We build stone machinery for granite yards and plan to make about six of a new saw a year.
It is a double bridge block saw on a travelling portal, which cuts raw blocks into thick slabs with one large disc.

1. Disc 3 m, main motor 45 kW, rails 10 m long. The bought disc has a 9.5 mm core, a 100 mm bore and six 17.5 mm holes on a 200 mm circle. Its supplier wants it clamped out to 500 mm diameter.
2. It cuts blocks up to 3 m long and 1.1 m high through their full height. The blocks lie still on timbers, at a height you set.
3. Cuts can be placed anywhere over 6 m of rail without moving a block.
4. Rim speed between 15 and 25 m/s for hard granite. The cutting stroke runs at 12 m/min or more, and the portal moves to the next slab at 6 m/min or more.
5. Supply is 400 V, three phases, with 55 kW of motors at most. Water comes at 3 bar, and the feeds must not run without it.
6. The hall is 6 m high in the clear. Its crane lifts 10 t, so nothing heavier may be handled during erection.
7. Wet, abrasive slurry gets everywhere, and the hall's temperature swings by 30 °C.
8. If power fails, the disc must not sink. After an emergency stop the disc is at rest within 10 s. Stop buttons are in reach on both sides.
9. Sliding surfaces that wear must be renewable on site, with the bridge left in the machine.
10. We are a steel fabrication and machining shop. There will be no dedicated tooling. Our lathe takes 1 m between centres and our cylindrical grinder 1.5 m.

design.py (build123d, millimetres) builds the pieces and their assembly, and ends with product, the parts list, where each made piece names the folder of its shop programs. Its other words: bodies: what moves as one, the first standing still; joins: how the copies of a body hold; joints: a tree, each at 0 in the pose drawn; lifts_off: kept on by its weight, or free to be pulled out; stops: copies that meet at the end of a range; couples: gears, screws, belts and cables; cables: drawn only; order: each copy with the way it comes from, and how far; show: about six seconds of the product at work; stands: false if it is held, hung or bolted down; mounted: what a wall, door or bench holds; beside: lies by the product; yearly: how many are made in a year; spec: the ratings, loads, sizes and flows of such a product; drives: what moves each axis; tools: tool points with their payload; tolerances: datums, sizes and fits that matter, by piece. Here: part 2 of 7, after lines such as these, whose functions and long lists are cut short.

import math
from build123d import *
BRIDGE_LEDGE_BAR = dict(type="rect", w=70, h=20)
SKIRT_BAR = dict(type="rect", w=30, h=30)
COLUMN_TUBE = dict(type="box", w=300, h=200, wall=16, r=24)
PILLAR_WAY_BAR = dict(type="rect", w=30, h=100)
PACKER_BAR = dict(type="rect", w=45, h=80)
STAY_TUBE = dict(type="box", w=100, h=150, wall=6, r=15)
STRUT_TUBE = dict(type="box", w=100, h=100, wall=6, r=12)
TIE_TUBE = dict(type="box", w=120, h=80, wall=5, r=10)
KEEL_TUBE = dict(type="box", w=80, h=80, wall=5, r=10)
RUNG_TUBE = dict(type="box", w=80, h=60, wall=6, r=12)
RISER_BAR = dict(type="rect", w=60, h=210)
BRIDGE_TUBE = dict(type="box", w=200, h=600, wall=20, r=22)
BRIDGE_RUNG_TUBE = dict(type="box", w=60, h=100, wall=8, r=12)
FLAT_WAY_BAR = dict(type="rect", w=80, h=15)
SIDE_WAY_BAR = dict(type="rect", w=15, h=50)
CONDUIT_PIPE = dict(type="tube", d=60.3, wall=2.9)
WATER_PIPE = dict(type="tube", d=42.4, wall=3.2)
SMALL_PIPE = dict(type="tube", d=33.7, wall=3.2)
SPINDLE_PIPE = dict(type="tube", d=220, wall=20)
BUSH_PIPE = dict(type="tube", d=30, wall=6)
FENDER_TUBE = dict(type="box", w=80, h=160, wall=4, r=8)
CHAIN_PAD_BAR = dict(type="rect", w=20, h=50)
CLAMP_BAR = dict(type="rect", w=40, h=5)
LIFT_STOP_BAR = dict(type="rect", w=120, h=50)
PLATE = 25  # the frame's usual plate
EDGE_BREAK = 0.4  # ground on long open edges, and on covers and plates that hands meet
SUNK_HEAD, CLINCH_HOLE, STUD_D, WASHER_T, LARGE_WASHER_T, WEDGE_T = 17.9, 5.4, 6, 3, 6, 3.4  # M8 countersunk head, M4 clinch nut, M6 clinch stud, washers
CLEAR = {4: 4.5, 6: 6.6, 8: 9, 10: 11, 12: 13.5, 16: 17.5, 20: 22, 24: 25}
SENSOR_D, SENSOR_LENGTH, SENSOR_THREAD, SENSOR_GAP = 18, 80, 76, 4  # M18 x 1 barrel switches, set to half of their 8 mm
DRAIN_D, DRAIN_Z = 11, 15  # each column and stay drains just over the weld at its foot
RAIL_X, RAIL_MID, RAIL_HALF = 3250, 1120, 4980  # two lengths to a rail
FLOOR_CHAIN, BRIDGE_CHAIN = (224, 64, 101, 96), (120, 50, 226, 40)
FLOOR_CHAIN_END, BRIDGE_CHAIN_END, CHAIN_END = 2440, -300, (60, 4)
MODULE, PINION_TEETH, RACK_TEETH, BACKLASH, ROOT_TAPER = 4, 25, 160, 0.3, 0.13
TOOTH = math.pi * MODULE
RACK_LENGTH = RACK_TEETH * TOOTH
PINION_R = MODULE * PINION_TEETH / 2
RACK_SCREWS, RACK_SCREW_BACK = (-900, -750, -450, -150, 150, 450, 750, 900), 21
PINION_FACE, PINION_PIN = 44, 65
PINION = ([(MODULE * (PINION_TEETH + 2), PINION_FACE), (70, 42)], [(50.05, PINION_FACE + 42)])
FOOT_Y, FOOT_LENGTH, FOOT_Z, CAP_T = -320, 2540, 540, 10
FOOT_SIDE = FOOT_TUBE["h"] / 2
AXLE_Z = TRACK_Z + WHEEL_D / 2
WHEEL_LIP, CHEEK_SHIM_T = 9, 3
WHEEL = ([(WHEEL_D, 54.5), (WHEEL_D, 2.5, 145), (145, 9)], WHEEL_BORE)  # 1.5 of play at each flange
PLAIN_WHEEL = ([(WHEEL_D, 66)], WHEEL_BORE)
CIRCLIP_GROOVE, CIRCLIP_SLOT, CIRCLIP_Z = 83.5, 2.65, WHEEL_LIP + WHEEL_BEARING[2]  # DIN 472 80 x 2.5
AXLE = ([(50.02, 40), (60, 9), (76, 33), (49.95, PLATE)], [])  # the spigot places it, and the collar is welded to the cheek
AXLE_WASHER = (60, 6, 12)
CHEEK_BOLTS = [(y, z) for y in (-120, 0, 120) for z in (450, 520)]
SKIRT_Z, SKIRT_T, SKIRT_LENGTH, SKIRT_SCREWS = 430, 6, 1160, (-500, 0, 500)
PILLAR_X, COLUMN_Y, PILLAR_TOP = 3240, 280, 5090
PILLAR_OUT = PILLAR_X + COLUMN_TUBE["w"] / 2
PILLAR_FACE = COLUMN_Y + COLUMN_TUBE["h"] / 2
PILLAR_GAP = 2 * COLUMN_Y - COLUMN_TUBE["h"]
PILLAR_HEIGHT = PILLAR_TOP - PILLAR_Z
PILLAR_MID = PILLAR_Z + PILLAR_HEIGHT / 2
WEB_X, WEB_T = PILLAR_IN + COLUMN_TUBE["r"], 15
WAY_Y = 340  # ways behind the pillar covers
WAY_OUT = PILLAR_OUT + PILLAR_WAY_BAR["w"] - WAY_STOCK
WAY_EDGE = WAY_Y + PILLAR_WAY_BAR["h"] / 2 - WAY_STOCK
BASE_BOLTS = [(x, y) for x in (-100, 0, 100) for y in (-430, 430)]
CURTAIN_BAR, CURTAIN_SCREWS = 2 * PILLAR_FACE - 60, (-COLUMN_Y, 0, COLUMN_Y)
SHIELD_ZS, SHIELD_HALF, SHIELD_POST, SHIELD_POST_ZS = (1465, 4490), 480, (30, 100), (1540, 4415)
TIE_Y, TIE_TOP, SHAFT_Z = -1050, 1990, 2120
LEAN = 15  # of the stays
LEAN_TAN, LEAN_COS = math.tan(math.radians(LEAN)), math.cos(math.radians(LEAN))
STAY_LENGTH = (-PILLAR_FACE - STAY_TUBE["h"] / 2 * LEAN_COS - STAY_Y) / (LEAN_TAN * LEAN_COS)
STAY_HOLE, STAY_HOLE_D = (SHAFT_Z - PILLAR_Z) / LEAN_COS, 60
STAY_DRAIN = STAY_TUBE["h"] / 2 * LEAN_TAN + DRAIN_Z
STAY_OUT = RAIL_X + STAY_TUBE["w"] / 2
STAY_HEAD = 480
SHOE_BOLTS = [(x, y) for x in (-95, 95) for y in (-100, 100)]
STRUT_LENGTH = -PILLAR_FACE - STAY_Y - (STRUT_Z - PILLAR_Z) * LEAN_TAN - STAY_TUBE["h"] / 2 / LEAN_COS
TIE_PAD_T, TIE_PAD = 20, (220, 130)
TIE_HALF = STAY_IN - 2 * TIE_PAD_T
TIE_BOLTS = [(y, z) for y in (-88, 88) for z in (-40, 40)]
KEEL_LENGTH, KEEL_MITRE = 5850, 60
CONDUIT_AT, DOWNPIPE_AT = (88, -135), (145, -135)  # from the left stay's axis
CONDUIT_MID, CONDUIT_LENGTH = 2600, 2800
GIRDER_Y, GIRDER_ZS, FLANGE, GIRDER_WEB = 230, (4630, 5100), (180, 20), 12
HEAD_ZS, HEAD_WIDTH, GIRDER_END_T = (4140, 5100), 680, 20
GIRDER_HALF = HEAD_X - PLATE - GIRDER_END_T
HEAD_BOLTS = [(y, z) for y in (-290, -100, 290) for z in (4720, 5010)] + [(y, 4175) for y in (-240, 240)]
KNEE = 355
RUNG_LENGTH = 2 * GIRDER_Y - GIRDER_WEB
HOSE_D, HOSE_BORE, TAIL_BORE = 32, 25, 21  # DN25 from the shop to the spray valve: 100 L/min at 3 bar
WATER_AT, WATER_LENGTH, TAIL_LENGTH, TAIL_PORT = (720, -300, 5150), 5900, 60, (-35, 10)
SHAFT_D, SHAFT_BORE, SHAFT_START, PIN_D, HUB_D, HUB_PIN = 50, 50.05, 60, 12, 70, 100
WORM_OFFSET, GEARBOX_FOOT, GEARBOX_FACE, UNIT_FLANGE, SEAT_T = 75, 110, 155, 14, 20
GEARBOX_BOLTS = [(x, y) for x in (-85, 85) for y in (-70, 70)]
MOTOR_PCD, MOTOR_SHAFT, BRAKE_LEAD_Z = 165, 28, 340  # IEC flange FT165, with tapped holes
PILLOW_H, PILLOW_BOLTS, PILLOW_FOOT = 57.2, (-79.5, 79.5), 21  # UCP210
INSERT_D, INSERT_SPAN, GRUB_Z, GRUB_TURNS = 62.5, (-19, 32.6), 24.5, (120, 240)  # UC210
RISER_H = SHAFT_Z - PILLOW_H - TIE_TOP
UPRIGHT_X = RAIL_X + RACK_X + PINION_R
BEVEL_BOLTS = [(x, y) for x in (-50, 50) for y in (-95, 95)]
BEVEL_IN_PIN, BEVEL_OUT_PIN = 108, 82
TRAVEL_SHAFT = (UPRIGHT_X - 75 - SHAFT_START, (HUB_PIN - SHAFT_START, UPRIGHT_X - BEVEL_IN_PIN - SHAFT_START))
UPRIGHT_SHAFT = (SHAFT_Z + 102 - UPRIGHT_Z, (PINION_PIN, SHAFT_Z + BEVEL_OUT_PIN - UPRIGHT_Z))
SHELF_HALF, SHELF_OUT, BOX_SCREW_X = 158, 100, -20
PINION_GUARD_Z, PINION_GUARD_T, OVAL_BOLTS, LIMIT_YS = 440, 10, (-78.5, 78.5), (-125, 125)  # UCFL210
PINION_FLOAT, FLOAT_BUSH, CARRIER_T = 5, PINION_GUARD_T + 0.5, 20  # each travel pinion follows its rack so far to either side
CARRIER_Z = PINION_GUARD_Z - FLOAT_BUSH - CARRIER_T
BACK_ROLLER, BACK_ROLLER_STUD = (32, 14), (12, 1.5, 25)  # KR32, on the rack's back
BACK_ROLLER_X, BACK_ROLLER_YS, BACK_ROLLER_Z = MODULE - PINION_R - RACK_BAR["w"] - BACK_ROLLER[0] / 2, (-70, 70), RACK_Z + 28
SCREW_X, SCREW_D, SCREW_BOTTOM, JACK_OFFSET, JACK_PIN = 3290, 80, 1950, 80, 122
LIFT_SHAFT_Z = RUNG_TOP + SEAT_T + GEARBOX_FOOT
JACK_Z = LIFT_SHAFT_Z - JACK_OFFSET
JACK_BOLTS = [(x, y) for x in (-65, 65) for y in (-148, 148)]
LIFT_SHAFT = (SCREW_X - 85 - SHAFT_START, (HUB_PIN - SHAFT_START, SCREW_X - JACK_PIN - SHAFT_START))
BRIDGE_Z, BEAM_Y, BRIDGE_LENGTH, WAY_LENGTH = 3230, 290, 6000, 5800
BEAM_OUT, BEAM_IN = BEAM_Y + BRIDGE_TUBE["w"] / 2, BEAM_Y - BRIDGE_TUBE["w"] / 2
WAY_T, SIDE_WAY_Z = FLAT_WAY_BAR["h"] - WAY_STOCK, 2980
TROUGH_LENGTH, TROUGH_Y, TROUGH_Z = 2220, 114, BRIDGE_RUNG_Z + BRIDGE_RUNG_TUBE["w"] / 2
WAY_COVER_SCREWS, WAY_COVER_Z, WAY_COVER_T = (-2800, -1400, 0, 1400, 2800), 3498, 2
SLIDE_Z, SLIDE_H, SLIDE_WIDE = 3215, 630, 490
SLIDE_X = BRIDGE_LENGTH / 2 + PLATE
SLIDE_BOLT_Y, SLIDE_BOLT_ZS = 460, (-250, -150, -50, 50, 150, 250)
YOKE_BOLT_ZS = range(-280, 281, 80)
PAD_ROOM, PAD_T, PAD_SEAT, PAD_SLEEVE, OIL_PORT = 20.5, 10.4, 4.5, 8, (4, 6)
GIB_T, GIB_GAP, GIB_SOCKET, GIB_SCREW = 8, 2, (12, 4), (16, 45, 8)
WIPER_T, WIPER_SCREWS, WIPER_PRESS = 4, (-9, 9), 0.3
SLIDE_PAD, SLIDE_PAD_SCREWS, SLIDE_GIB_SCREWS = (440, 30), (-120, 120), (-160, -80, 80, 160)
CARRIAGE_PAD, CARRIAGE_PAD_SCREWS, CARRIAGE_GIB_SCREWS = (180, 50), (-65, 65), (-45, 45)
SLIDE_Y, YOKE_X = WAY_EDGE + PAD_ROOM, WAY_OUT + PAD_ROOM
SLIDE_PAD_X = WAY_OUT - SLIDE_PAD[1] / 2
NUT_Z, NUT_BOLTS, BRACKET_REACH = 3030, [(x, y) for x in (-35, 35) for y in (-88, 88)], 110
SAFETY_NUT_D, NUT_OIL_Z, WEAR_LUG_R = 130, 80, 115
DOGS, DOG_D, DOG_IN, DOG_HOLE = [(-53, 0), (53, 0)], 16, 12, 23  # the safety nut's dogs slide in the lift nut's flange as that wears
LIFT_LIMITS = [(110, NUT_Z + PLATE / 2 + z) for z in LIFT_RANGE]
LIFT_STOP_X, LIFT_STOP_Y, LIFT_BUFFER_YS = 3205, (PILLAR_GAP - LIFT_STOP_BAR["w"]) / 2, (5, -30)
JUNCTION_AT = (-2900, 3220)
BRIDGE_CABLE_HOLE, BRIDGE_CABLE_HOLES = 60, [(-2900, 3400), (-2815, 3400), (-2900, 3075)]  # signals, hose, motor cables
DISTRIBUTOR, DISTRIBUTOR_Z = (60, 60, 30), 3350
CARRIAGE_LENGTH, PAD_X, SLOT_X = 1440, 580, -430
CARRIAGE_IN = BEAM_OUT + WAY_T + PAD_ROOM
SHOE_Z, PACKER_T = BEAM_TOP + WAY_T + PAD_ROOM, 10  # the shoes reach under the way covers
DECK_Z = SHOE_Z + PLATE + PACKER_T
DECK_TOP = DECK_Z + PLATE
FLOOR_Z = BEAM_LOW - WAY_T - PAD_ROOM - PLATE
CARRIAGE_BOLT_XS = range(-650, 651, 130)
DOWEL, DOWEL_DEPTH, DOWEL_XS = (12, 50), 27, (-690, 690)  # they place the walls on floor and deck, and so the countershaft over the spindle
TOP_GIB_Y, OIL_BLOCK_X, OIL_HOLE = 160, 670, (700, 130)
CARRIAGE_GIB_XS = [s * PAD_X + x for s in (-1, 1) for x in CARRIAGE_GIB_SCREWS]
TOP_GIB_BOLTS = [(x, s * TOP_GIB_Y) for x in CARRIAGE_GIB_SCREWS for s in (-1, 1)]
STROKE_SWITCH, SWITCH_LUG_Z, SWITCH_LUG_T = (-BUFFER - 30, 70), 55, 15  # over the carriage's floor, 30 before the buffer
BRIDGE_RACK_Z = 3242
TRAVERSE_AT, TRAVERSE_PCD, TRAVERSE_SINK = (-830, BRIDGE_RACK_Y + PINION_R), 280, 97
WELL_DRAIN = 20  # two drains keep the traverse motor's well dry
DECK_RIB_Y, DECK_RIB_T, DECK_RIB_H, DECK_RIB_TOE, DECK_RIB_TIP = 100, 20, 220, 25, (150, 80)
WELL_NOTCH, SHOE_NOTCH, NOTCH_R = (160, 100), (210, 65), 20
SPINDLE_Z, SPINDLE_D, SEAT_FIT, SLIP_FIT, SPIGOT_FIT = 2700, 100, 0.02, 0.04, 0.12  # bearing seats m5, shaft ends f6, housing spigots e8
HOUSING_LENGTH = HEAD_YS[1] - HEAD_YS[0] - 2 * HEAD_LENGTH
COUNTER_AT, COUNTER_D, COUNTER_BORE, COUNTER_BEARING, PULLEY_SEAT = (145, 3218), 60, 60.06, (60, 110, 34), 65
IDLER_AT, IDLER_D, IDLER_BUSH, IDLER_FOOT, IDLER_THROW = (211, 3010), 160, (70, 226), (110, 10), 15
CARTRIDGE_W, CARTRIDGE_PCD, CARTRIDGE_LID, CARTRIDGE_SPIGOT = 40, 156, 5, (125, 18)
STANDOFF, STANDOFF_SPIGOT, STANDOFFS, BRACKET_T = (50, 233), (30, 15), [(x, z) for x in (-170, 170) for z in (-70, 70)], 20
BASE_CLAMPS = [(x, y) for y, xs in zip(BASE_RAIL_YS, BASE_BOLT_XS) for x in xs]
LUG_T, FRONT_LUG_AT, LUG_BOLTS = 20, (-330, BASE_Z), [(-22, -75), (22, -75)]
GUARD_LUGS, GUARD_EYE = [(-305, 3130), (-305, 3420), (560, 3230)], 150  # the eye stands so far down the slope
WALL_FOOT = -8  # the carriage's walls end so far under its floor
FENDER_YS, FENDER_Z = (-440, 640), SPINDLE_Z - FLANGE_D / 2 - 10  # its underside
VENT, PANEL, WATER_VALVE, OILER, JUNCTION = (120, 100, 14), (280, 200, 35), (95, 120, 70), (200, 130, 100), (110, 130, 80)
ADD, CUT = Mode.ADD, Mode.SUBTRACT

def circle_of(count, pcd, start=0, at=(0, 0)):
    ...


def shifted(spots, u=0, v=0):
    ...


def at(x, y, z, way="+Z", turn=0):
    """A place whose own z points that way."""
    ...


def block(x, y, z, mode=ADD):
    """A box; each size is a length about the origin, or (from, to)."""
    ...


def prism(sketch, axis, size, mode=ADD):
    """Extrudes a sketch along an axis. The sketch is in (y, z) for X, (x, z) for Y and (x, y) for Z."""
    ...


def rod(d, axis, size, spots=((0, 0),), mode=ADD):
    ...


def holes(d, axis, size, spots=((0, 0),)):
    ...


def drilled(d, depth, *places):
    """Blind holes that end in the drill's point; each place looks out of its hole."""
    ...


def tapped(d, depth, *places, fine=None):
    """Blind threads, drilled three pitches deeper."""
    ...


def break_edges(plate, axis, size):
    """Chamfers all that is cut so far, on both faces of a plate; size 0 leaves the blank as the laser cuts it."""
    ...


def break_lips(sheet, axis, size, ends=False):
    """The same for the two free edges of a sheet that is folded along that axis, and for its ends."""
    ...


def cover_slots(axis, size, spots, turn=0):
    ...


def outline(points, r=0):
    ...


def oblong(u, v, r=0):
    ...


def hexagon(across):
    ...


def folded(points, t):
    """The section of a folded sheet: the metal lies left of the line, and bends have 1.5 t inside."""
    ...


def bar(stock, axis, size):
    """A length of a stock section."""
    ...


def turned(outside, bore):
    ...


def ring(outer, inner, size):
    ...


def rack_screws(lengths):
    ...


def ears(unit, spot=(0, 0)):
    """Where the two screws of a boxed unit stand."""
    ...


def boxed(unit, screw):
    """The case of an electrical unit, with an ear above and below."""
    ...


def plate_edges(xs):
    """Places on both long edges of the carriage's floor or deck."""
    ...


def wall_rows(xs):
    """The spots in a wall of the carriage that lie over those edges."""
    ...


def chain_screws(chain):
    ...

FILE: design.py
def make_cheek_shim():
    """Its thickness is chosen to suit the foot's tube."""
    with BuildPart() as piece:
        prism(oblong(340, (125, 260), 8), "X", (-CHEEK_SHIM_T, 0))
        holes(CLEAR[16], "X", (-CHEEK_SHIM_T, 0), shifted(CHEEK_BOLTS, 0, -AXLE_Z))
    return piece.part


def make_axle():
    with BuildPart() as piece:
        turned(*AXLE)
        tapped(12, 24, at(0, 0, 0, "-Z"))
    return piece.part


def make_wheel():
    with BuildPart() as piece:
        turned(*WHEEL)
    return piece.part


def make_plain_wheel():
    """It slides sideways on its strip, so its bearing lies between the lip and a circlip."""
    with BuildPart() as piece:
        turned(*PLAIN_WHEEL)
        holes(CIRCLIP_GROOVE, "Z", (CIRCLIP_Z, CIRCLIP_Z + CIRCLIP_SLOT))
    return piece.part


def make_end_washer(d, t, screw):
    with BuildPart() as piece:
        ring(d, CLEAR[screw], (0, t))
    return piece.part


def make_axle_washer():
    return make_end_washer(*AXLE_WASHER)


def make_washer(bore, d, t):
    with BuildPart() as piece:
        ring(d, bore, (0, t))
    return piece.part


def make_pillow_washer():
    return make_washer(17, 30, WASHER_T)


def make_large_washer():
    return make_washer(17, 45, LARGE_WASHER_T)


def make_small_lock_washer():
    return make_washer(17, 25.4, WEDGE_T)


def make_big_lock_washer():
    return make_washer(25.3, 39, WEDGE_T)


def make_inner_ring(bore, outer, width):
    with BuildPart() as piece:
        turned([(bore + 0.25 * (outer - bore), width)], [(bore, width)])
        ring(bore + 0.75 * (outer - bore) - 0.1, bore, (0.2 * width, 0.8 * width))
    return piece.part


def make_outer_ring(bore, outer, width):
    with BuildPart() as piece:
        turned([(outer, width)], [(bore + 0.62 * (outer - bore), width)])
        holes(bore + 0.75 * (outer - bore), "Z", (0.2 * width - 0.05, 0.8 * width + 0.05))
    return piece.part


def make_hanging_bar(stock, length, screws, hole):
    with BuildPart() as piece:
        bar(stock, "Y", length)
        holes(hole, "X", stock["h"], [(y, 0) for y in screws])
    return piece.part


def make_skirt_bar():
    return make_hanging_bar(SKIRT_BAR, SKIRT_LENGTH, SKIRT_SCREWS, 8)


def make_skirt_clamp():
    return make_hanging_bar(CLAMP_BAR, SKIRT_LENGTH, SKIRT_SCREWS, CLEAR[8])


def make_skirt():
    with BuildPart() as piece:
        block((0, SKIRT_T), SKIRT_LENGTH, (-395, 25))
        holes(CLEAR[8], "X", (0, SKIRT_T), [(y, 0) for y in SKIRT_SCREWS])
    return piece.part


def make_pinion_guard(edge=EDGE_BREAK):
    """Origin on its top, on the upright shaft."""
    with BuildPart() as piece:
        inner, top, slot = RAIL_X + FOOT_SIDE - UPRIGHT_X, (-PINION_GUARD_T, 0), BUSH_PIPE["d"] + 0.3
        prism(folded([(170, -170), (170, 0), (-170, 0), (-170, -170)], PINION_GUARD_T), "X", (inner, 65))
        break_lips(piece, Axis.X, edge, ends=True)
        block((inner, -38), 400, (-170, -55), CUT)  # the rack passes here
        holes(70, "Z", top)
        with BuildSketch(mode=Mode.PRIVATE) as slots:
            with Locations(*[(0, y) for y in OVAL_BOLTS]):
                SlotCenterToCenter(2 * PINION_FLOAT, slot)
        prism(slots.sketch, "Z", top, CUT)
        holes(SENSOR_D, "Z", top, [(-PINION_R - RACK_SCREW_BACK, y) for y in LIMIT_YS])
    return piece.part


def make_float_bush():
    """The flange unit and the carrier are clamped on two of these, and slide on the guard between them."""
    with BuildPart() as piece:
        bar(BUSH_PIPE, "Z", (-FLOAT_BUSH, 0))
    return piece.part


def make_pinion_carrier():
    with BuildPart() as piece:
        prism(oblong((BACK_ROLLER_X - 13, 55), 200, 10), "Z", (0, CARRIER_T))
        holes(SHAFT_D + 10, "Z", (0, CARRIER_T))
        holes(16, "Z", (0, CARRIER_T), [(0, y) for y in OVAL_BOLTS])
    return piece.part


def make_roller_hanger():
    """Reaches over the rack and its cams; origin at the roller's stud."""
    with BuildPart() as piece:
        high = CARRIER_Z - BACK_ROLLER_Z
        d, pitch, length = BACK_ROLLER_STUD
        prism(outline([(-13, 0), (13, 0), (13, high - 40), (52, high), (-13, high)]), "Y", PLATE)
        tapped(d, length + 2, at(0, 0, 0, "-Z"), fine=pitch)
    return piece.part


def make_back_roller_stud():
    with BuildPart() as piece:
        low = -BACK_ROLLER[1] - 1.2
        rod(BACK_ROLLER_STUD[0], "Z", (0, BACK_ROLLER_STUD[2]))
        rod(18, "Z", (low, 0))
        rod(25, "Z", (-2.5, 0))
        rod(25, "Z", (low, low + 2.5))
        prism(hexagon(6), "Z", (low, low + 5), CUT)
    return piece.part


def make_back_roller():
    with BuildPart() as piece:
        d, width = BACK_ROLLER
        ring(d, 25.1, (-width - 0.6, -0.6))
        ring(d, 18.05, (1.35 - width, -2.55))
    return piece.part


# ---------------------------------------------------------------- side frames
def make_pillar_base(edge=EDGE_BREAK):
    with BuildPart() as piece:
        prism(oblong((-170, 180), 940, 10), "Z", (0, PLATE))
        break_edges(piece, Axis.Z, edge)
        holes(CLEAR[16], "Z", (0, PLATE), BASE_BOLTS)
    return piece.part


def make_column():
    """Its -y side faces the pillar's other column."""
    with BuildPart() as piece:
        bar(COLUMN_TUBE, "Z", PILLAR_HEIGHT)
        holes(DRAIN_D, "Y", (-COLUMN_TUBE["h"] / 2, 0), [(0, DRAIN_Z - PILLAR_HEIGHT / 2)])
    return piece.part


def make_column_cap():
    with BuildPart() as piece:
        prism(oblong(330, 220, 5), "Z", (0, CAP_T))
        holes(11, "Z", (0, CAP_T))  # vent
    return piece.part


def make_pillar_web():
    with BuildPart() as piece:
        block(WEB_T, PILLAR_GAP, PILLAR_HEIGHT)
        holes(90, "X", WEB_T, [(JACK_OFFSET, LIFT_SHAFT_Z - PILLAR_MID)])
        holes(SENSOR_D, "X", WEB_T, shifted(LIFT_LIMITS, 0, -PILLAR_MID))
    return piece.part


def make_pillar_way():
    with BuildPart() as piece:
        block((0, WAY_OUT - PILLAR_OUT), (-PILLAR_WAY_BAR["h"] / 2, WAY_EDGE - WAY_Y), PILLAR_HEIGHT)
    return piece.part


def make_head_plate(t, hole):
    with BuildPart() as piece:
        prism(oblong(HEAD_WIDTH, (0, HEAD_ZS[1] - HEAD_ZS[0]), 5), "X", t)
        holes(hole, "X", t, shifted(HEAD_BOLTS, 0, -HEAD_ZS[0]))
        holes(90, "X", t, [(JACK_OFFSET, LIFT_SHAFT_Z - HEAD_ZS[0])])
    return piece.part


def make_pillar_head():
    return make_head_plate(PLATE, 20)


def make_head_packer():
    with BuildPart() as piece:
        bar(PACKER_BAR, "Z", (0, PILLAR_TOP - HEAD_ZS[0]))
    return piece.part


def make_jack_seat():
    with BuildPart() as piece:
        block((WEB_X + WEB_T - SCREW_X, PILLAR_OUT - SCREW_X), PILLAR_GAP, (-PLATE, 0))
        prism(oblong((-46, 200), 92, 45), "Z", (-PLATE, 0), CUT)
        holes(16, "Z", (-PLATE, 0), JACK_BOLTS)
    return piece.part


def make_lift_stop():
    """Sits in the corner of web and column, and carries a buffer that the nut bracket meets."""
    with BuildPart() as piece:
        bar(LIFT_STOP_BAR, "X", (WEB_X + WEB_T - LIFT_STOP_X, 30))
        tapped(10, 22, *[at(0, y, LIFT_STOP_BAR["h"] / 2) for y in LIFT_BUFFER_YS])
    return piece.part


def make_stay():
    """Along z from the middle of its mitred lower end."""
    with BuildPart() as piece:
        bar(STAY_TUBE, "Z", (-50, STAY_LENGTH))
        split(bisect_by=Plane.XY.rotated((LEAN, 0, 0)))
        holes(STAY_HOLE_D, "X", STAY_TUBE["w"], [(0, STAY_HOLE)])
        holes(DRAIN_D, "Y", (0, STAY_TUBE["h"] / 2), [(0, STAY_DRAIN)])
    return piece.part


def make_stay_head():
    """Runs on from the stay's front wall to the pillar."""
    with BuildPart() as piece:
        block(STAY_TUBE["w"] - 12, (0, 6), (0, STAY_HEAD))
    return piece.part


def make_stay_cheek():
    with BuildPart() as piece:
        h = STAY_TUBE["h"] / 2
        prism(outline([(-h, 0), (h, 0), (h - STAY_HEAD * LEAN_TAN, STAY_HEAD), (-h, STAY_HEAD)]), "X", 6)
    return piece.part


def make_stay_shoe(edge=EDGE_BREAK):
    with BuildPart() as piece:
        prism(oblong(250, 270, 10), "Z", (0, PLATE))
        break_edges(piece, Axis.Z, edge)
        holes(CLEAR[16], "Z", (0, PLATE), SHOE_BOLTS)
    return piece.part


def make_strut():
    with BuildPart() as piece:
        bar(STRUT_TUBE, "Y", (-50, STRUT_LENGTH))
        split(bisect_by=Plane.ZX.rotated((-LEAN, 0, 0)))
    return piece.part


def make_tie_plate(hole):
    with BuildPart() as piece:
        prism(oblong(*TIE_PAD, 8), "X", (0, TIE_PAD_T))
        holes(hole, "X", (0, TIE_PAD_T), TIE_BOLTS)
    return piece.part


def make_tie_pad():
    return make_tie_plate(12)


def make_shelf():
    with BuildPart() as piece:
        block((STAY_OUT - UPRIGHT_X, SHELF_OUT), 2 * SHELF_HALF, (-SEAT_T, 0))
        holes(70, "Z", (-SEAT_T, 0))
        holes(12, "Z", (-SEAT_T, 0), BEVEL_BOLTS)
        tapped(6, 12, at(BOX_SCREW_X, SHELF_HALF, -SEAT_T / 2, "+Y"), at(BOX_SCREW_X, -SHELF_HALF, -SEAT_T / 2, "-Y"))
    return piece.part


def make_shelf_gusset():
    with BuildPart() as piece:
        prism(outline([(0, 0), (0, -150), (40, -150), (290, -30), (290, 0)]), "Y", 12)
    return piece.part


def make_reducer_cover():
    with BuildPart() as piece:
        half = SHELF_HALF + 2.2
        prism(folded([(half, -20), (half, 240), (-half, 240), (-half, -20)], 2), "X", (-150, SHELF_OUT))
        holes(CLEAR[6], "Y", 2 * half, [(BOX_SCREW_X, -SEAT_T / 2)])
    return piece.part


def make_reducer_cover_end():
    with BuildPart() as piece:
        prism(oblong(2 * SHELF_HALF + 4.4, (-20, 240), 5), "X", (0, 2))
    return piece.part


def make_shield_post():
    with BuildPart() as piece:
        rod(SHIELD_POST[0], "Z", (0, SHIELD_POST[1]))
        tapped(8, 20, at(0, 0, SHIELD_POST[1]))
    return piece.part


def make_pillar_shield(edge=EDGE_BREAK):
    """Closes the open side of a pillar over its ways and screw."""
    with BuildPart() as piece:
        prism(folded([(-135, -SHIELD_HALF), (2, -SHIELD_HALF), (2, SHIELD_HALF), (-135, SHIELD_HALF)], 2), "Z", (0, SHIELD_ZS[1] - SHIELD_ZS[0]))
        break_lips(piece, Axis.Z, edge, ends=True)
        holes(CLEAR[8], "X", (0, 2), [(s * WAY_Y, z - SHIELD_ZS[0]) for s in (-1, 1) for z in SHIELD_POST_ZS])
    return piece.part


def make_curtain_bar():
    return make_hanging_bar(SKIRT_BAR, CURTAIN_BAR, CURTAIN_SCREWS, 8)


def make_curtain_clamp():
    return make_hanging_bar(CLAMP_BAR, CURTAIN_BAR, CURTAIN_SCREWS, CLEAR[8])


def make_curtain():
    """Keeps the spray off the right pillar."""
    with BuildPart() as piece:
        block((0, SKIRT_T), 2 * PILLAR_FACE, (-2140, 25))
        holes(CLEAR[8], "X", (0, SKIRT_T), [(y, 0) for y in CURTAIN_SCREWS])
    return piece.part


# ---------------------------------------------------------------- cross tie and top beam
def make_tie_end():
    return make_tie_plate(CLEAR[12])


def make_cross_tie():
    with BuildPart() as piece:
        bar(TIE_TUBE, "X", TIE_HALF)
    return piece.part


def make_tie_keel():
    with BuildPart() as piece:
        bar(KEEL_TUBE, "X", KEEL_LENGTH + 200)
        slope = math.tan(math.radians(KEEL_MITRE))
        for s in (-1, 1):
            split(bisect_by=Plane((s * KEEL_LENGTH / 2, 0, 0), z_dir=(-s, 0, slope)))
    return piece.part


def make_gearbox_seat():
    with BuildPart() as piece:
        prism(oblong(240, 200, 10), "Z", (0, SEAT_T))
        holes(12, "Z", (0, SEAT_T), GEARBOX_BOLTS)
    return piece.part


def make_riser():
    with BuildPart() as piece:
        bar(RISER_BAR, "Z", (0, RISER_H))
        tapped(16, 28, *[at(0, y, RISER_H) for y in PILLOW_BOLTS])
    return piece.part


def make_girder_flange(edge=EDGE_BREAK):
    with BuildPart() as piece:
        block(2 * GIRDER_HALF, FLANGE[0], (0, FLANGE[1]))
        break_edges(piece, Axis.Z, edge)
    return piece.part


def make_rear_web(motor=False):
    with BuildPart() as piece:
        block(2 * GIRDER_HALF, GIRDER_WEB, GIRDER_ZS[1] - GIRDER_ZS[0] - 2 * FLANGE[1])
        if motor:
            holes(220, "Y", GIRDER_WEB, [(0, LIFT_SHAFT_Z + WORM_OFFSET - sum(GIRDER_ZS) / 2)])
    return piece.part


def make_front_web():
    return make_rear_web(motor=True)


def make_girder_end():
    return make_head_plate(GIRDER_END_T, CLEAR[20])


def make_girder_rung():
    with BuildPart() as piece:
        bar(RUNG_TUBE, "X", RUNG_LENGTH)
    return piece.part


def make_knee_side():
    with BuildPart() as piece:
        prism(outline([(0, 0), (-KNEE, 0), (0, -KNEE)]), "Y", 12)
    return piece.part


def make_knee_plate():
    """Closes the corner between two knee sides."""
    with BuildPart() as piece:
        block(KNEE * math.sqrt(2) - 24, 2 * GIRDER_Y + FLANGE[0] - 44, (0, 12))
    return piece.part


def make_pipe_saddle():
    with BuildPart() as piece:
        prism(oblong(70, (GIRDER_ZS[1] - WATER_AT[2], 35), 3), "X", 8)
        holes(WATER_PIPE["d"] + 0.3, "X", 8)
    return piece.part


def make_water_pipe():
    with BuildPart() as piece:
        bar(WATER_PIPE, "X", WATER_LENGTH)
    return piece.part


def make_conduit():
    with BuildPart() as piece:
        bar(CONDUIT_PIPE, "Z", CONDUIT_LENGTH)
    return piece.part


def make_downpipe():
    with BuildPart() as piece:
        bar(SMALL_PIPE, "Z", CONDUIT_LENGTH)
    return piece.part


def make_hose_tail(pipe, port=False):
    with BuildPart() as piece:
        rod(pipe["d"] - 2 * pipe["wall"], "Z", (-25, 0))
        rod(pipe["d"], "Z", (0, 20))
        rod(HOSE_D, "Z", (20, TAIL_LENGTH))
        rod(HOSE_D + 3, "Z", (32, 44))
        rod(10, "X", 24, [(HOSE_D / 2 + 5, 38)])
        if port:
            rod(12, "Y", (TAIL_PORT[0], 0), [(0, TAIL_PORT[1])])
            holes(4, "Y", (TAIL_PORT[0], 0), [(0, TAIL_PORT[1])])
        holes(TAIL_BORE, "Z", (-25, TAIL_LENGTH))
    return piece.part


def make_pipe_tail():
    return make_hose_tail(WATER_PIPE)


def make_downpipe_tail():
    return make_hose_tail(SMALL_PIPE)


def make_gauge_tail():
    return make_hose_tail(SMALL_PIPE, port=True)


def make_pipe_lug():
    """Origin on the stay's axis."""
    with BuildPart() as piece:
        side = STAY_TUBE["w"] / 2
        prism(outline([(side, 0), (side, -175), (172, -175), (172, -105), (side + 20, 0)], 3), "Z", 6)
        holes(CONDUIT_PIPE["d"] + 0.3, "Z", 6, [CONDUIT_AT])
        holes(SMALL_PIPE["d"] + 0.3, "Z", 6, [DOWNPIPE_AT])
    return piece.part


# ---------------------------------------------------------------- feed drives
def make_pinned_shaft(length, pins):
    with BuildPart() as piece:
        rod(SHAFT_D, "Z", (0, length))
        holes(PIN_D, "X", SHAFT_D, [(0, z) for z in pins])
    return piece.part


def make_travel_shaft():
    return make_pinned_shaft(*TRAVEL_SHAFT)


def make_upright_shaft():
    return make_pinned_shaft(*UPRIGHT_SHAFT)


def make_lift_shaft():
    return make_pinned_shaft(*LIFT_SHAFT)


def make_spring_pin():
    with BuildPart() as piece:
        turned([(PIN_D, HUB_D)], [])
        holes(7.5, "Z", (0, HUB_D))
    return piece.part


def make_pinion():
    with BuildPart() as piece:
        turned(*PINION)
        base, root = PINION_R * math.cos(math.radians(20)), PINION_R - 1.25 * MODULE
        involute = lambda r: math.tan(math.acos(base / r)) - math.acos(base / r)
        half_gap = lambda r: (TOOTH / 2 + BACKLASH) / (2 * PINION_R) + involute(max(r, base)) - involute(PINION_R) - max(base - r, 0) * ROOT_TAPER / r
        radii = [root, base, base + 0.5, PINION_R - 1.5, PINION_R, PINION_R + 2, PINION_R + MODULE + 0.5]
        left, right = [[(r * math.cos(half_gap(r)), s * r * math.sin(half_gap(r))) for r in radii] for s in (1, -1)]
        with BuildSketch(mode=Mode.PRIVATE) as gap:
            with BuildLine():
                for flank in (left, right):
                    Line(*flank[:2])
                    Spline(*flank[1:])
                Line(left[-1], right[-1])
                ThreePointArc(left[0], (root, 0), right[0])
            make_face()
        with BuildSketch():
            with PolarLocations(0, PINION_TEETH, 180 / PINION_TEETH):
                add(gap.sketch)
        extrude(amount=PINION_FACE, dir=(0, 0, 1), mode=CUT)
        holes(PIN_D, "X", HUB_D, [(0, PINION_PIN)])
    return piece.part


def make_feed_stator():
    """Flange face on z = 0, the fan cowl above."""
    with BuildPart() as piece:
        rod(200, "Z", (300, 520))
        fillet(piece.edges().sort_by(Axis.Z)[-1], 22)
        holes(180, "Z", (300, 505))
        rod(200, "Z", (0, UNIT_FLANGE))
        rod(140, "Z", (UNIT_FLANGE, 40))
        rod(194, "Z", (285, 300))
        with BuildSketch(Plane.XY.offset(40)):
            Circle(80)
            with PolarLocations(85, 20):
                Rectangle(20, 5)
        extrude(amount=245)
        prism(oblong(100, (190, 284), 8), "X", (70, 150))  # terminal box
        holes(10, "X", (80, 100), [(0, BRAKE_LEAD_Z)])
        holes(91, "Z", (50, 250))
        holes(MOTOR_SHAFT + 0.1, "Z", (0, 300))
        holes(60, "Z", (505, 520))
        holes(22, "Z", (505, 520), circle_of(10, 115))  # air inlet
        holes(10, "Z", (0, UNIT_FLANGE), circle_of(4, MOTOR_PCD, 45))
    return piece.part


def make_feed_rotor():
    with BuildPart() as piece:
        rod(MOTOR_SHAFT, "Z", (-60, 545))
        rod(90, "Z", (50.1, 249.9))
        rod(125, "Z", (312, 322))  # brake disc
        block((0, MOTOR_SHAFT / 2 + 3), 8, (-55, -8))  # key
    return piece.part


def make_feed_brake():
    with BuildPart() as piece:
        ring(160, MOTOR_SHAFT + 2, (300, 375))
        holes(127, "Z", (311.7, 322.3))
    return piece.part


def make_feed_encoder():
    with BuildPart() as piece:
        rod(60, "Z", (490, 565))
        chamfer(piece.edges().sort_by(Axis.Z)[-1], 4)
        holes(MOTOR_SHAFT + 0.2, "Z", (490, 548))
    return piece.part


def make_worm_case():
    """The output lies along x; it stands on its -z or its +y foot."""
    with BuildPart() as piece:
        worm = [(0, -WORM_OFFSET)]
        inner = GEARBOX_FOOT - UNIT_FLANGE
        prism(oblong((-125, inner), 2 * inner, 25), "X", 130)
        rod(120, "X", 150)
        prism(oblong(210, 180, 10), "Z", (-GEARBOX_FOOT, -inner))
        prism(oblong(210, 180, 10), "Y", (inner, GEARBOX_FOOT))
        rod(96, "Z", (60, GEARBOX_FACE), worm)
        rod(200, "Z", (GEARBOX_FACE - UNIT_FLANGE, GEARBOX_FACE), worm)
        holes(HUB_D + 0.1, "X", 150)
        holes(120, "X", 30.2)
        holes(38, "Z", (-80, 85), worm)
        holes(45.1, "Z", (85, GEARBOX_FACE), worm)
        holes(CLEAR[12], "Z", (-GEARBOX_FOOT, -inner), GEARBOX_BOLTS)
        holes(CLEAR[12], "Y", (inner, GEARBOX_FOOT), GEARBOX_BOLTS)
        holes(CLEAR[10], "Z", (GEARBOX_FACE - UNIT_FLANGE, GEARBOX_FACE), circle_of(4, MOTOR_PCD, 45, worm[0]))
    return piece.part


def make_worm():
    """Origin at the motor's flange face."""
    with BuildPart() as piece:
        rod(36, "Z", (-79.9 - GEARBOX_FACE, -69.9))
        rod(45, "Z", (-69.9, -2))
        holes(MOTOR_SHAFT, "Z", (-60, -2))
        block((0, MOTOR_SHAFT / 2 + 3.3), 8, (-60, -2), CUT)
    return piece.part


def make_worm_wheel():
    with BuildPart() as piece:
        rod(HUB_D, "X", 2 * HUB_PIN + 40)
        rod(113, "X", 30)
        holes(SHAFT_BORE, "X", 2 * HUB_PIN + 40)
        holes(PIN_D, "Z", HUB_D, [(-HUB_PIN, 0), (HUB_PIN, 0)])
    return piece.part


def make_bevel_case():
    """Origin where the axes meet; the input comes from -x."""
    with BuildPart() as piece:
        foot = (TIE_TOP - SHAFT_Z, TIE_TOP - SHAFT_Z + UNIT_FLANGE)
        prism(oblong(150, 150, 15), "Z", (foot[1], 65))
        prism(oblong(150, 225, 10), "Z", foot)
        rod(100, "X", (-88, -75))
        holes(HUB_D + 0.1, "Z", (foot[0], 65))
        holes(132, "Z", (-60.1, -38.9))
        holes(HUB_D + 0.1, "X", (-88, -60))
        holes(80, "X", (-60.1, -44.9))
        holes(CLEAR[12], "Z", foot, BEVEL_BOLTS)
    return piece.part


def make_bevel_input():
    with BuildPart() as piece:
        rod(HUB_D, "X", (-130, -60))
        rod(76, "X", (-60, -45))
        holes(SHAFT_BORE, "X", (-130, -70))
        holes(PIN_D, "Z", HUB_D, [(-BEVEL_IN_PIN, 0)])
    return piece.part


def make_bevel_output():
    with BuildPart() as piece:
        rod(130, "Z", (-60, -39))
        ring(HUB_D, SHAFT_BORE, (-110, 102))
        holes(PIN_D, "X", HUB_D, [(0, BEVEL_OUT_PIN)])
    return piece.part


def make_bearing_insert():
    with BuildPart() as piece:
        ring(INSERT_D, SHAFT_D, INSERT_SPAN)
        chamfer(piece.edges().filter_by(GeomType.CIRCLE), 0.6)
        with Locations(*[Rot(0, 0, turn) * at(INSERT_D / 2, 0, GRUB_Z, "+X") for turn in GRUB_TURNS]):
            Cylinder(5, 20, mode=CUT)
    return piece.part


def make_jack_case():
    with BuildPart() as piece:
        worm = [(JACK_OFFSET, JACK_OFFSET)]
        rod(180, "Z", (0, 190))
        chamfer(piece.edges().sort_by(Axis.Z)[-1], 20)
        prism(oblong(190, 340, 15), "Z", (0, PLATE))
        rod(96, "X", 190, worm)
        holes(SCREW_D + 0.1, "Z", (0, 170))
        holes(115, "Z", (22, 50))
        holes(126, "Z", (50, 110))
        holes(38, "X", 190, worm)
        for side in ((-95, -59.9), (59.9, 95)):
            holes(HUB_D + 0.1, "X", side, worm)
        holes(CLEAR[16], "Z", (0, PLATE), JACK_BOLTS)
    return piece.part


def make_jack_bearing():
    """Thrust bearing 51216."""
    with BuildPart() as piece:
        ring(115, SCREW_D + 2, (0, 28))
    return piece.part


def make_jack_worm():
    with BuildPart() as piece:
        rod(36, "X", 120)
        rod(HUB_D, "X", (-146, -60))
        rod(HUB_D, "X", (60, 95))
        holes(SHAFT_BORE, "X", (-146, -80))
        holes(PIN_D, "Z", HUB_D, [(-JACK_PIN, 0)])
    return piece.part


def make_lift_screw():
    """Tr 80 x 10, hanging from its worm wheel."""
    with BuildPart() as piece:
        rod(SCREW_D, "Z", (SCREW_BOTTOM - JACK_Z, 165))
        rod(122, "Z", (50.05, 109.9))
    return piece.part


def make_lift_nut():
    with BuildPart() as piece:
        rod(220, "Z", (-30, 0))
        ring(120, SCREW_D + 0.1, (-30, 110))
        holes(12, "Z", (-30, 0), NUT_BOLTS)
        holes(DOG_D + 0.1, "Z", (-30, DOG_HOLE - 30), DOGS)
        holes(OIL_PORT[0], "X", (0, 60), [(0, NUT_OIL_Z)])
    return piece.part


def make_safety_nut():
    """Follows the lift nut on two dogs, and takes the load if that wears through; at 2.5 of wear its step has risen before the switch."""
    with BuildPart() as piece:
        step = STROKE_SWITCH[0] - 2.5
        ring(SAFETY_NUT_D, SCREW_D + 0.4, (step, -40))
        ring(SAFETY_NUT_D - 24, SCREW_D + 0.4, (-100, step))
        rod(DOG_D, "Z", (-40, DOG_IN - 30), DOGS)
    return piece.part


def make_planet_case():
    """Origin on the carriage's deck; the motor stands in its well."""
    with BuildPart() as piece:
        floor = (-TRAVERSE_SINK - UNIT_FLANGE, -TRAVERSE_SINK)
        rod(310, "Z", (0, UNIT_FLANGE))
        rod(232, "Z", (floor[0], 0))
        rod(140, "Z", (-282, floor[0]))
        holes(204, "Z", (floor[1], UNIT_FLANGE))
        holes(WELL_DRAIN, "X", 232, [(0, floor[1] + WELL_DRAIN / 2 + 1)])
        holes(45.1, "Z", (-190, floor[1]))
        holes(112, "Z", (-240, -190))
        holes(SHAFT_D + 0.1, "Z", (-282, -240))
        holes(CLEAR[10], "Z", floor, circle_of(4, MOTOR_PCD, 45))
        holes(CLEAR[12], "Z", (0, UNIT_FLANGE), circle_of(4, TRAVERSE_PCD, 45))
    return piece.part


def make_planet_sun():
    """Origin at the motor's flange face."""
    with BuildPart() as piece:
        rod(45, "Z", (-92.9, -2))
        holes(MOTOR_SHAFT, "Z", (-60, -2))
        block((0, MOTOR_SHAFT / 2 + 3.3), 8, (-60, -2), CUT)
    return piece.part


def make_planet_carrier():
    with BuildPart() as piece:
        end = BRIDGE_RACK_Z - 2 - DECK_TOP
        rod(110, "Z", (-239.9, -190.1))
        rod(SHAFT_D, "Z", (end, -239.9))
        holes(PIN_D, "Y", SHAFT_D, [(0, end + PINION_PIN)])
    return piece.part


def make_sensor():
    """The tip is at z = 0, the lead leaves at the top."""
    with BuildPart() as piece:
        rod(SENSOR_D, "Z", (0, SENSOR_THREAD))
        rod(12, "Z", (SENSOR_THREAD, SENSOR_LENGTH))
    return piece.part


def make_sensor_nut():
    with BuildPart() as piece:
        prism(hexagon(24), "Z", (0, 4))
        holes(SENSOR_D, "Z", (0, 4))
    return piece.part


# ---------------------------------------------------------------- bridge
def make_rear_beam(front=False):
    """Its outer side is -y."""
    with BuildPart() as piece:
        outer = (-BRIDGE_TUBE["w"] / 2, -BRIDGE_TUBE["w"] / 2 + BRIDGE_TUBE["wall"])
        bar(BRIDGE_TUBE, "X", BRIDGE_LENGTH)
        holes(6, "Y", outer, [(x, WAY_COVER_Z - BRIDGE_Z) for x in WAY_COVER_SCREWS])
        if front:
            holes(6, "Y", outer, shifted(ears(JUNCTION, JUNCTION_AT), 0, -BRIDGE_Z))
            holes(BRIDGE_CABLE_HOLE, "Y", BRIDGE_TUBE["w"], shifted(BRIDGE_CABLE_HOLES, 0, -BRIDGE_Z))
    return piece.part


def make_front_beam():
    return make_rear_beam(front=True)


def make_bridge_rung():
    with BuildPart() as piece:
        bar(BRIDGE_RUNG_TUBE, "Y", 2 * BEAM_IN)
    return piece.part


def make_bridge_end():
    with BuildPart() as piece:
        prism(oblong(2 * SLIDE_WIDE, SLIDE_H, 5), "X", (0, PLATE))
        holes(CLEAR[16], "X", (0, PLATE), [(s * SLIDE_BOLT_Y, z) for s in (-1, 1) for z in SLIDE_BOLT_ZS])
        holes(30, "X", (0, PLATE), [(-BEAM_Y, -230), (BEAM_Y, -230)])  # vents
        holes(6, "X", (0, PLATE), ears(DISTRIBUTOR, (0, DISTRIBUTOR_Z - SLIDE_Z)))
    return piece.part


def make_flat_way():
    """Set level and welded on; the bridge's six ways are then finished together."""
    with BuildPart() as piece:
        block(WAY_LENGTH, FLAT_WAY_BAR["w"], (0, WAY_T))
    return piece.part


def make_side_way():
    with BuildPart() as piece:
        block(WAY_LENGTH, (0, WAY_T), SIDE_WAY_BAR["h"])
    return piece.part

def make_way_cover(edge=EDGE_BREAK):
    """Origin on the beam's outer face, at the screws."""
    with BuildPart() as piece:
        top = DECK_Z - 4 - WAY_COVER_Z
        prism(folded([(195, top), (-WAY_COVER_T, top), (-WAY_COVER_T, -10)], WAY_COVER_T), "X", BRIDGE_LENGTH - 40)
        break_lips(piece, Axis.X, edge)
        holes(CLEAR[6], "Y", (-WAY_COVER_T, 0))
        cover_slots("Y", (-WAY_COVER_T, 0), [(x, 0) for x in WAY_COVER_SCREWS if x])
    return piece.part


def make_bridge_ledge():
    with BuildPart() as piece:
        bar(BRIDGE_LEDGE_BAR, "X", 2 * RACK_LENGTH)
        y = BRIDGE_LEDGE_BAR["w"] / 2 + 6 - RACK_SCREW_BACK
        holes(8, "Z", BRIDGE_LEDGE_BAR["h"], [(x, y) for x in rack_screws(2)])
    return piece.part


def make_stop_plate():
    with BuildPart() as piece:
        prism(outline([(-BEAM_IN, 160), (-BEAM_IN, 50), (-110, -35), (110, -35), (BEAM_IN, 50), (BEAM_IN, 160)]), "X", (0, 20))
        holes(10, "X", (0, 20))
    return piece.part


def make_switch_lug():
    """Origin on the switch's axis."""
    with BuildPart() as piece:
        prism(outline([(-22, -22), (-STROKE_SWITCH[0], -55), (-STROKE_SWITCH[0], 55), (-22, 22)]), "Z", (0, SWITCH_LUG_T))
        holes(SENSOR_D, "Z", (0, SWITCH_LUG_T))
    return piece.part


def make_cable_trough():
    with BuildPart() as piece:
        prism(folded([(-70, 50), (-70, 0), (70, 0), (70, 50)], 3), "X", TROUGH_LENGTH)
        holes(CLEAR[6], "Z", (0, 3), [(BRIDGE_CHAIN_END + TROUGH_LENGTH / 2, y) for _, y in chain_screws(BRIDGE_CHAIN)])
    return piece.part


def make_chain_end(chain):
    """The end bracket of an energy chain that runs along x."""
    with BuildPart() as piece:
        width, height = chain[:2]
        block(CHAIN_END[0], width, (0, height))
        block(CHAIN_END[0], width - 16, (CHAIN_END[1], height), CUT)
        holes(CLEAR[6], "Z", (0, CHAIN_END[1]), chain_screws(chain))
    return piece.part


def make_chain_hanger():
    with BuildPart() as piece:
        bar(RUNG_TUBE, "Y", BRIDGE_CHAIN[0])
        holes(6, "Z", (-RUNG_TUBE["w"], 0), chain_screws(BRIDGE_CHAIN))
    return piece.part


def make_chain_pad():
    with BuildPart() as piece:
        bar(CHAIN_PAD_BAR, "Y", FLOOR_CHAIN[0])
        holes(6, "Z", CHAIN_PAD_BAR["w"], chain_screws(FLOOR_CHAIN))
    return piece.part


def make_slide_flange():
    with BuildPart() as piece:
        block((0, PLATE), (SLIDE_Y - SLIDE_BOLT_Y, SLIDE_WIDE - SLIDE_BOLT_Y), SLIDE_H)
        holes(16, "X", (0, PLATE), [(0, z) for z in SLIDE_BOLT_ZS])
    return piece.part


def make_slide_cheek():
    """Origin at its end against the yoke."""
    with BuildPart() as piece:
        block((SLIDE_X + PLATE - YOKE_X, 0), (0, PLATE), SLIDE_H)
        holes(GIB_SCREW[0], "Y", (0, PLATE), [(SLIDE_PAD_X - YOKE_X, z) for z in SLIDE_GIB_SCREWS])
        tapped(12, 26, *[at(0, PLATE / 2, z, "+X") for z in YOKE_BOLT_ZS])
    return piece.part


def make_slide_rib():
    with BuildPart() as piece:
        length = YOKE_X - SLIDE_X - PLATE
        prism(outline([(0, 0), (length, 0), (length, 25), (0, 53)]), "Z", 15)
    return piece.part


def make_yoke():
    with BuildPart() as piece:
        prism(oblong(2 * (SLIDE_Y + PLATE + 12), SLIDE_H, 5), "X", (0, PLATE))
        holes(CLEAR[12], "X", (0, PLATE), [(s * (SLIDE_Y + PLATE / 2), z) for s in (-1, 1) for z in YOKE_BOLT_ZS])
        holes(GIB_SCREW[0], "X", (0, PLATE), [(s * WAY_Y, z) for s in (-1, 1) for z in SLIDE_GIB_SCREWS])
    return piece.part


def make_nut_bracket():
    with BuildPart() as piece:
        block((-BRACKET_REACH, YOKE_X - SCREW_X), 320, (0, PLATE))
        prism(oblong((-200, 62), 124, 61), "Z", (0, PLATE), CUT)
        holes(CLEAR[12], "Z", (0, PLATE), NUT_BOLTS)
    return piece.part


def make_nut_gusset():
    with BuildPart() as piece:
        reach = YOKE_X - LIFT_STOP_X - 40  # passes the upper stop
        prism(outline([(0, 0), (0, 400), (-30, 400), (-reach, 30), (-reach, 0)]), "Y", 20)
    return piece.part


def make_pad(size, screws):
    """Its back lies on z = 0."""
    with BuildPart() as piece:
        block(*size, (0, PAD_T))
        holes(PAD_SLEEVE, "Z", (0, PAD_T), [(x, 0) for x in screws])
        holes(11, "Z", (PAD_SEAT, PAD_T), [(x, 0) for x in screws])
        holes(11, "Z", (OIL_PORT[1] - 3, PAD_T))  # oil well
        holes(OIL_PORT[0], "Y", (0, size[1] / 2), [(0, OIL_PORT[1])])
    return piece.part


def make_slide_pad():
    return make_pad(SLIDE_PAD, SLIDE_PAD_SCREWS)


def gib_threads(size, screws, t):
    holes(6, "Z", (-t, 0), [(x, 0) for x in screws])
    tapped(4, 8, *[at(s * size[0] / 2, y, -GIB_T / 2, way) for s, way in ((-1, "-X"), (1, "+X")) for y in WIPER_SCREWS])


def make_gib(size, screws, sockets):
    """The pad lies on z = 0."""
    with BuildPart() as piece:
        block(*size, (-GIB_T, 0))
        holes(GIB_SOCKET[0], "Z", (-GIB_T, GIB_SOCKET[1] - GIB_T), [(x, 0) for x in sockets])
        gib_threads(size, screws, GIB_T)
    return piece.part


def make_slide_gib():
    return make_gib(SLIDE_PAD, SLIDE_PAD_SCREWS, SLIDE_GIB_SCREWS)


def make_gib_screw():
    """ISO 4028; its dog point stands on z = 0."""
    with BuildPart() as piece:
        d, length, dog = GIB_SCREW
        rod(GIB_SOCKET[0] - 0.1, "Z", (0, dog))
        rod(d, "Z", (dog, length))
        prism(hexagon(d / 2), "Z", (length - 10, length), CUT)
    return piece.part


def make_wiper(width):
    """On a gib's end; drawn free, the way presses its lip back."""
    with BuildPart() as piece:
        lip = PAD_ROOM - GIB_GAP - GIB_T + WIPER_PRESS
        prism(outline([(0, -GIB_T), (WIPER_T, -GIB_T), (WIPER_T, 6), (WIPER_T + 4, lip), (WIPER_T + 2, lip), (0, 7)]), "Y", width)
        holes(CLEAR[4], "X", (0, WIPER_T), [(y, -GIB_T / 2) for y in WIPER_SCREWS])
    return piece.part


def make_pad_sleeve():
    """Takes the screw's preload off the pad."""
    with BuildPart() as piece:
        ring(PAD_SLEEVE, 6.2, (-PAD_SEAT, 0))
    return piece.part


def make_junction_box():
    with BuildPart() as piece:
        boxed(JUNCTION, 6)
    return piece.part


def make_oil_distributor():
    with BuildPart() as piece:
        boxed(DISTRIBUTOR, 6)
    return piece.part


# ---------------------------------------------------------------- carriage
def make_carriage_pad():
    return make_pad(CARRIAGE_PAD, CARRIAGE_PAD_SCREWS)


def make_carriage_gib():
    return make_gib(CARRIAGE_PAD, CARRIAGE_PAD_SCREWS, CARRIAGE_GIB_SCREWS)


def make_top_gib():
    """Lies flat under a shoe and carries the weight; it is bolted from the deck. With the carriage eased up it is pushed outwards, clear of the deck's rib, and slides out."""
    with BuildPart() as piece:
        t, reach = GIB_T + GIB_GAP, BEAM_Y - TOP_GIB_Y
        prism(oblong(CARRIAGE_PAD[0], (-CARRIAGE_PAD[1] / 2, reach + 20), 3), "Z", (-t, 0))
        holes(10, "Z", (-t, 0), [(x, reach) for x in CARRIAGE_GIB_SCREWS])
        gib_threads(CARRIAGE_PAD, CARRIAGE_PAD_SCREWS, t)
    return piece.part


def make_dowel():
    with BuildPart() as piece:
        turned([DOWEL], [])
    return piece.part


def edge_holes():
    tapped(12, 26, *plate_edges(CARRIAGE_BOLT_XS))
    drilled(DOWEL[0], DOWEL_DEPTH, *plate_edges(DOWEL_XS))  # reamed H7


def make_carriage_deck():
    with BuildPart() as piece:
        block(CARRIAGE_LENGTH, 2 * CARRIAGE_IN, (0, PLATE))
        prism(oblong((TRAVERSE_AT[0] - 170, 0), (TRAVERSE_AT[1] - 170, TRAVERSE_AT[1] + 170), 60), "Z", (0, PLATE))
        holes(234, "Z", (0, PLATE), [TRAVERSE_AT])
        holes(12, "Z", (0, PLATE), circle_of(4, TRAVERSE_PCD, 45, TRAVERSE_AT))
        prism(oblong((SLOT_X - 40, SLOT_X + 40), (TROUGH_Y - 52, TROUGH_Y + 56), 15), "Z", (0, PLATE), CUT)  # cables and hose come up here
        holes(CLEAR[10], "Z", (0, PLATE), [spot for s in (-1, 1) for spot in shifted(TOP_GIB_BOLTS, s * PAD_X) + [(s * OIL_HOLE[0], OIL_HOLE[1])]])
        holes(16, "Z", (0, PLATE), BASE_CLAMPS)
        edge_holes()
    return piece.part


def make_deck_rib():
    """Holds the deck's lug against the traverse pinion's pull; origin under the deck's middle."""
    with BuildPart() as piece:
        tip, corner, end = TRAVERSE_AT[0] - DECK_RIB_TIP[0], DECK_RIB_TIP[1], PAD_X - SHOE_NOTCH[0] / 2
        prism(outline([(tip, 0), (tip, corner - DECK_RIB_H), (tip + corner, -DECK_RIB_H), (-end, -DECK_RIB_H), (end, -DECK_RIB_TOE), (end, 0)]), "Y", DECK_RIB_T)
        for x, (wide, deep) in ((TRAVERSE_AT[0], WELL_NOTCH), (-PAD_X, SHOE_NOTCH)):
            prism(oblong((x - wide / 2, x + wide / 2), 2 * deep, NOTCH_R), "Y", DECK_RIB_T, CUT)
    return piece.part


def make_shoe_packer():
    with BuildPart() as piece:
        block(160, 2 * BEAM_IN - 10, (0, PACKER_T))
        holes(CLEAR[12], "Z", (0, PACKER_T), TOP_GIB_BOLTS)
    return piece.part


def make_carriage_shoe():
    with BuildPart() as piece:
        prism(oblong(200, 2 * BEAM_Y + 80, 10), "Z", (0, PLATE))
        holes(CLEAR[10], "Z", (0, PLATE), TOP_GIB_BOLTS)
    return piece.part


def make_carriage_floor():
    with BuildPart() as piece:
        block(CARRIAGE_LENGTH, 2 * CARRIAGE_IN, (0, PLATE))
        holes(GIB_SCREW[0], "Z", (0, PLATE), [(x, s * BEAM_Y) for x in CARRIAGE_GIB_XS for s in (-1, 1)])
        edge_holes()
    return piece.part


def make_carriage_back(front=False, edge=EDGE_BREAK):
    with BuildPart() as piece:
        prism(oblong(CARRIAGE_LENGTH, (WALL_FOOT, DECK_TOP - FLOOR_Z + 5), 10), "Y", PLATE)
        break_edges(piece, Axis.Y, edge)
        holes(CLEAR[12], "Y", PLATE, wall_rows(CARRIAGE_BOLT_XS))
        holes(DOWEL[0], "Y", PLATE, wall_rows(DOWEL_XS))
        holes(GIB_SCREW[0], "Y", PLATE, [(x, SIDE_WAY_Z - FLOOR_Z) for x in CARRIAGE_GIB_XS])
        if front:
            for d, spots in (
                    (CARTRIDGE_SPIGOT[0], [COUNTER_AT]), (STANDOFF_SPIGOT[0], shifted(STANDOFFS, *COUNTER_AT)), (24, shifted([IDLER_AT], 0, -IDLER_THROW)),
                    (12, circle_of(4, CARTRIDGE_PCD, 45, COUNTER_AT) + shifted(LUG_BOLTS, *FRONT_LUG_AT)), (10, GUARD_LUGS),
                    (6, [e for s in (-1, 1) for e in ears(DISTRIBUTOR, (s * OIL_BLOCK_X, DISTRIBUTOR_Z))])):
                holes(d, "Y", PLATE, shifted(spots, 0, -FLOOR_Z))
    return piece.part


def make_carriage_front(edge=EDGE_BREAK):
    return make_carriage_back(front=True, edge=edge)


def make_saddle():
    """Origin on the spindle's axis."""
    with BuildPart() as piece:
        top = FLOOR_Z - SPINDLE_Z
        prism(outline([(-330, top), (-330, top - 20), (-135, 0), (135, 0), (330, top - 20), (330, top)]), "Y", PLATE)
        holes(SPINDLE_PIPE["d"] + 0.2, "Y", PLATE)
    return piece.part


def make_spindle_tube():
    with BuildPart() as piece:
        bar(SPINDLE_PIPE, "Y", HOUSING_LENGTH)
    return piece.part


def make_fender():
    with BuildPart() as piece:
        bar(FENDER_TUBE, "Y", FENDER_YS)
    return piece.part


def make_fender_hanger():
    with BuildPart() as piece:
        prism(oblong(120, (FENDER_Z + FENDER_TUBE["w"] - SPINDLE_Z, -80)), "Y", 12)
        holes(SPINDLE_PIPE["d"] + 0.2, "Y", 12)
    return piece.part
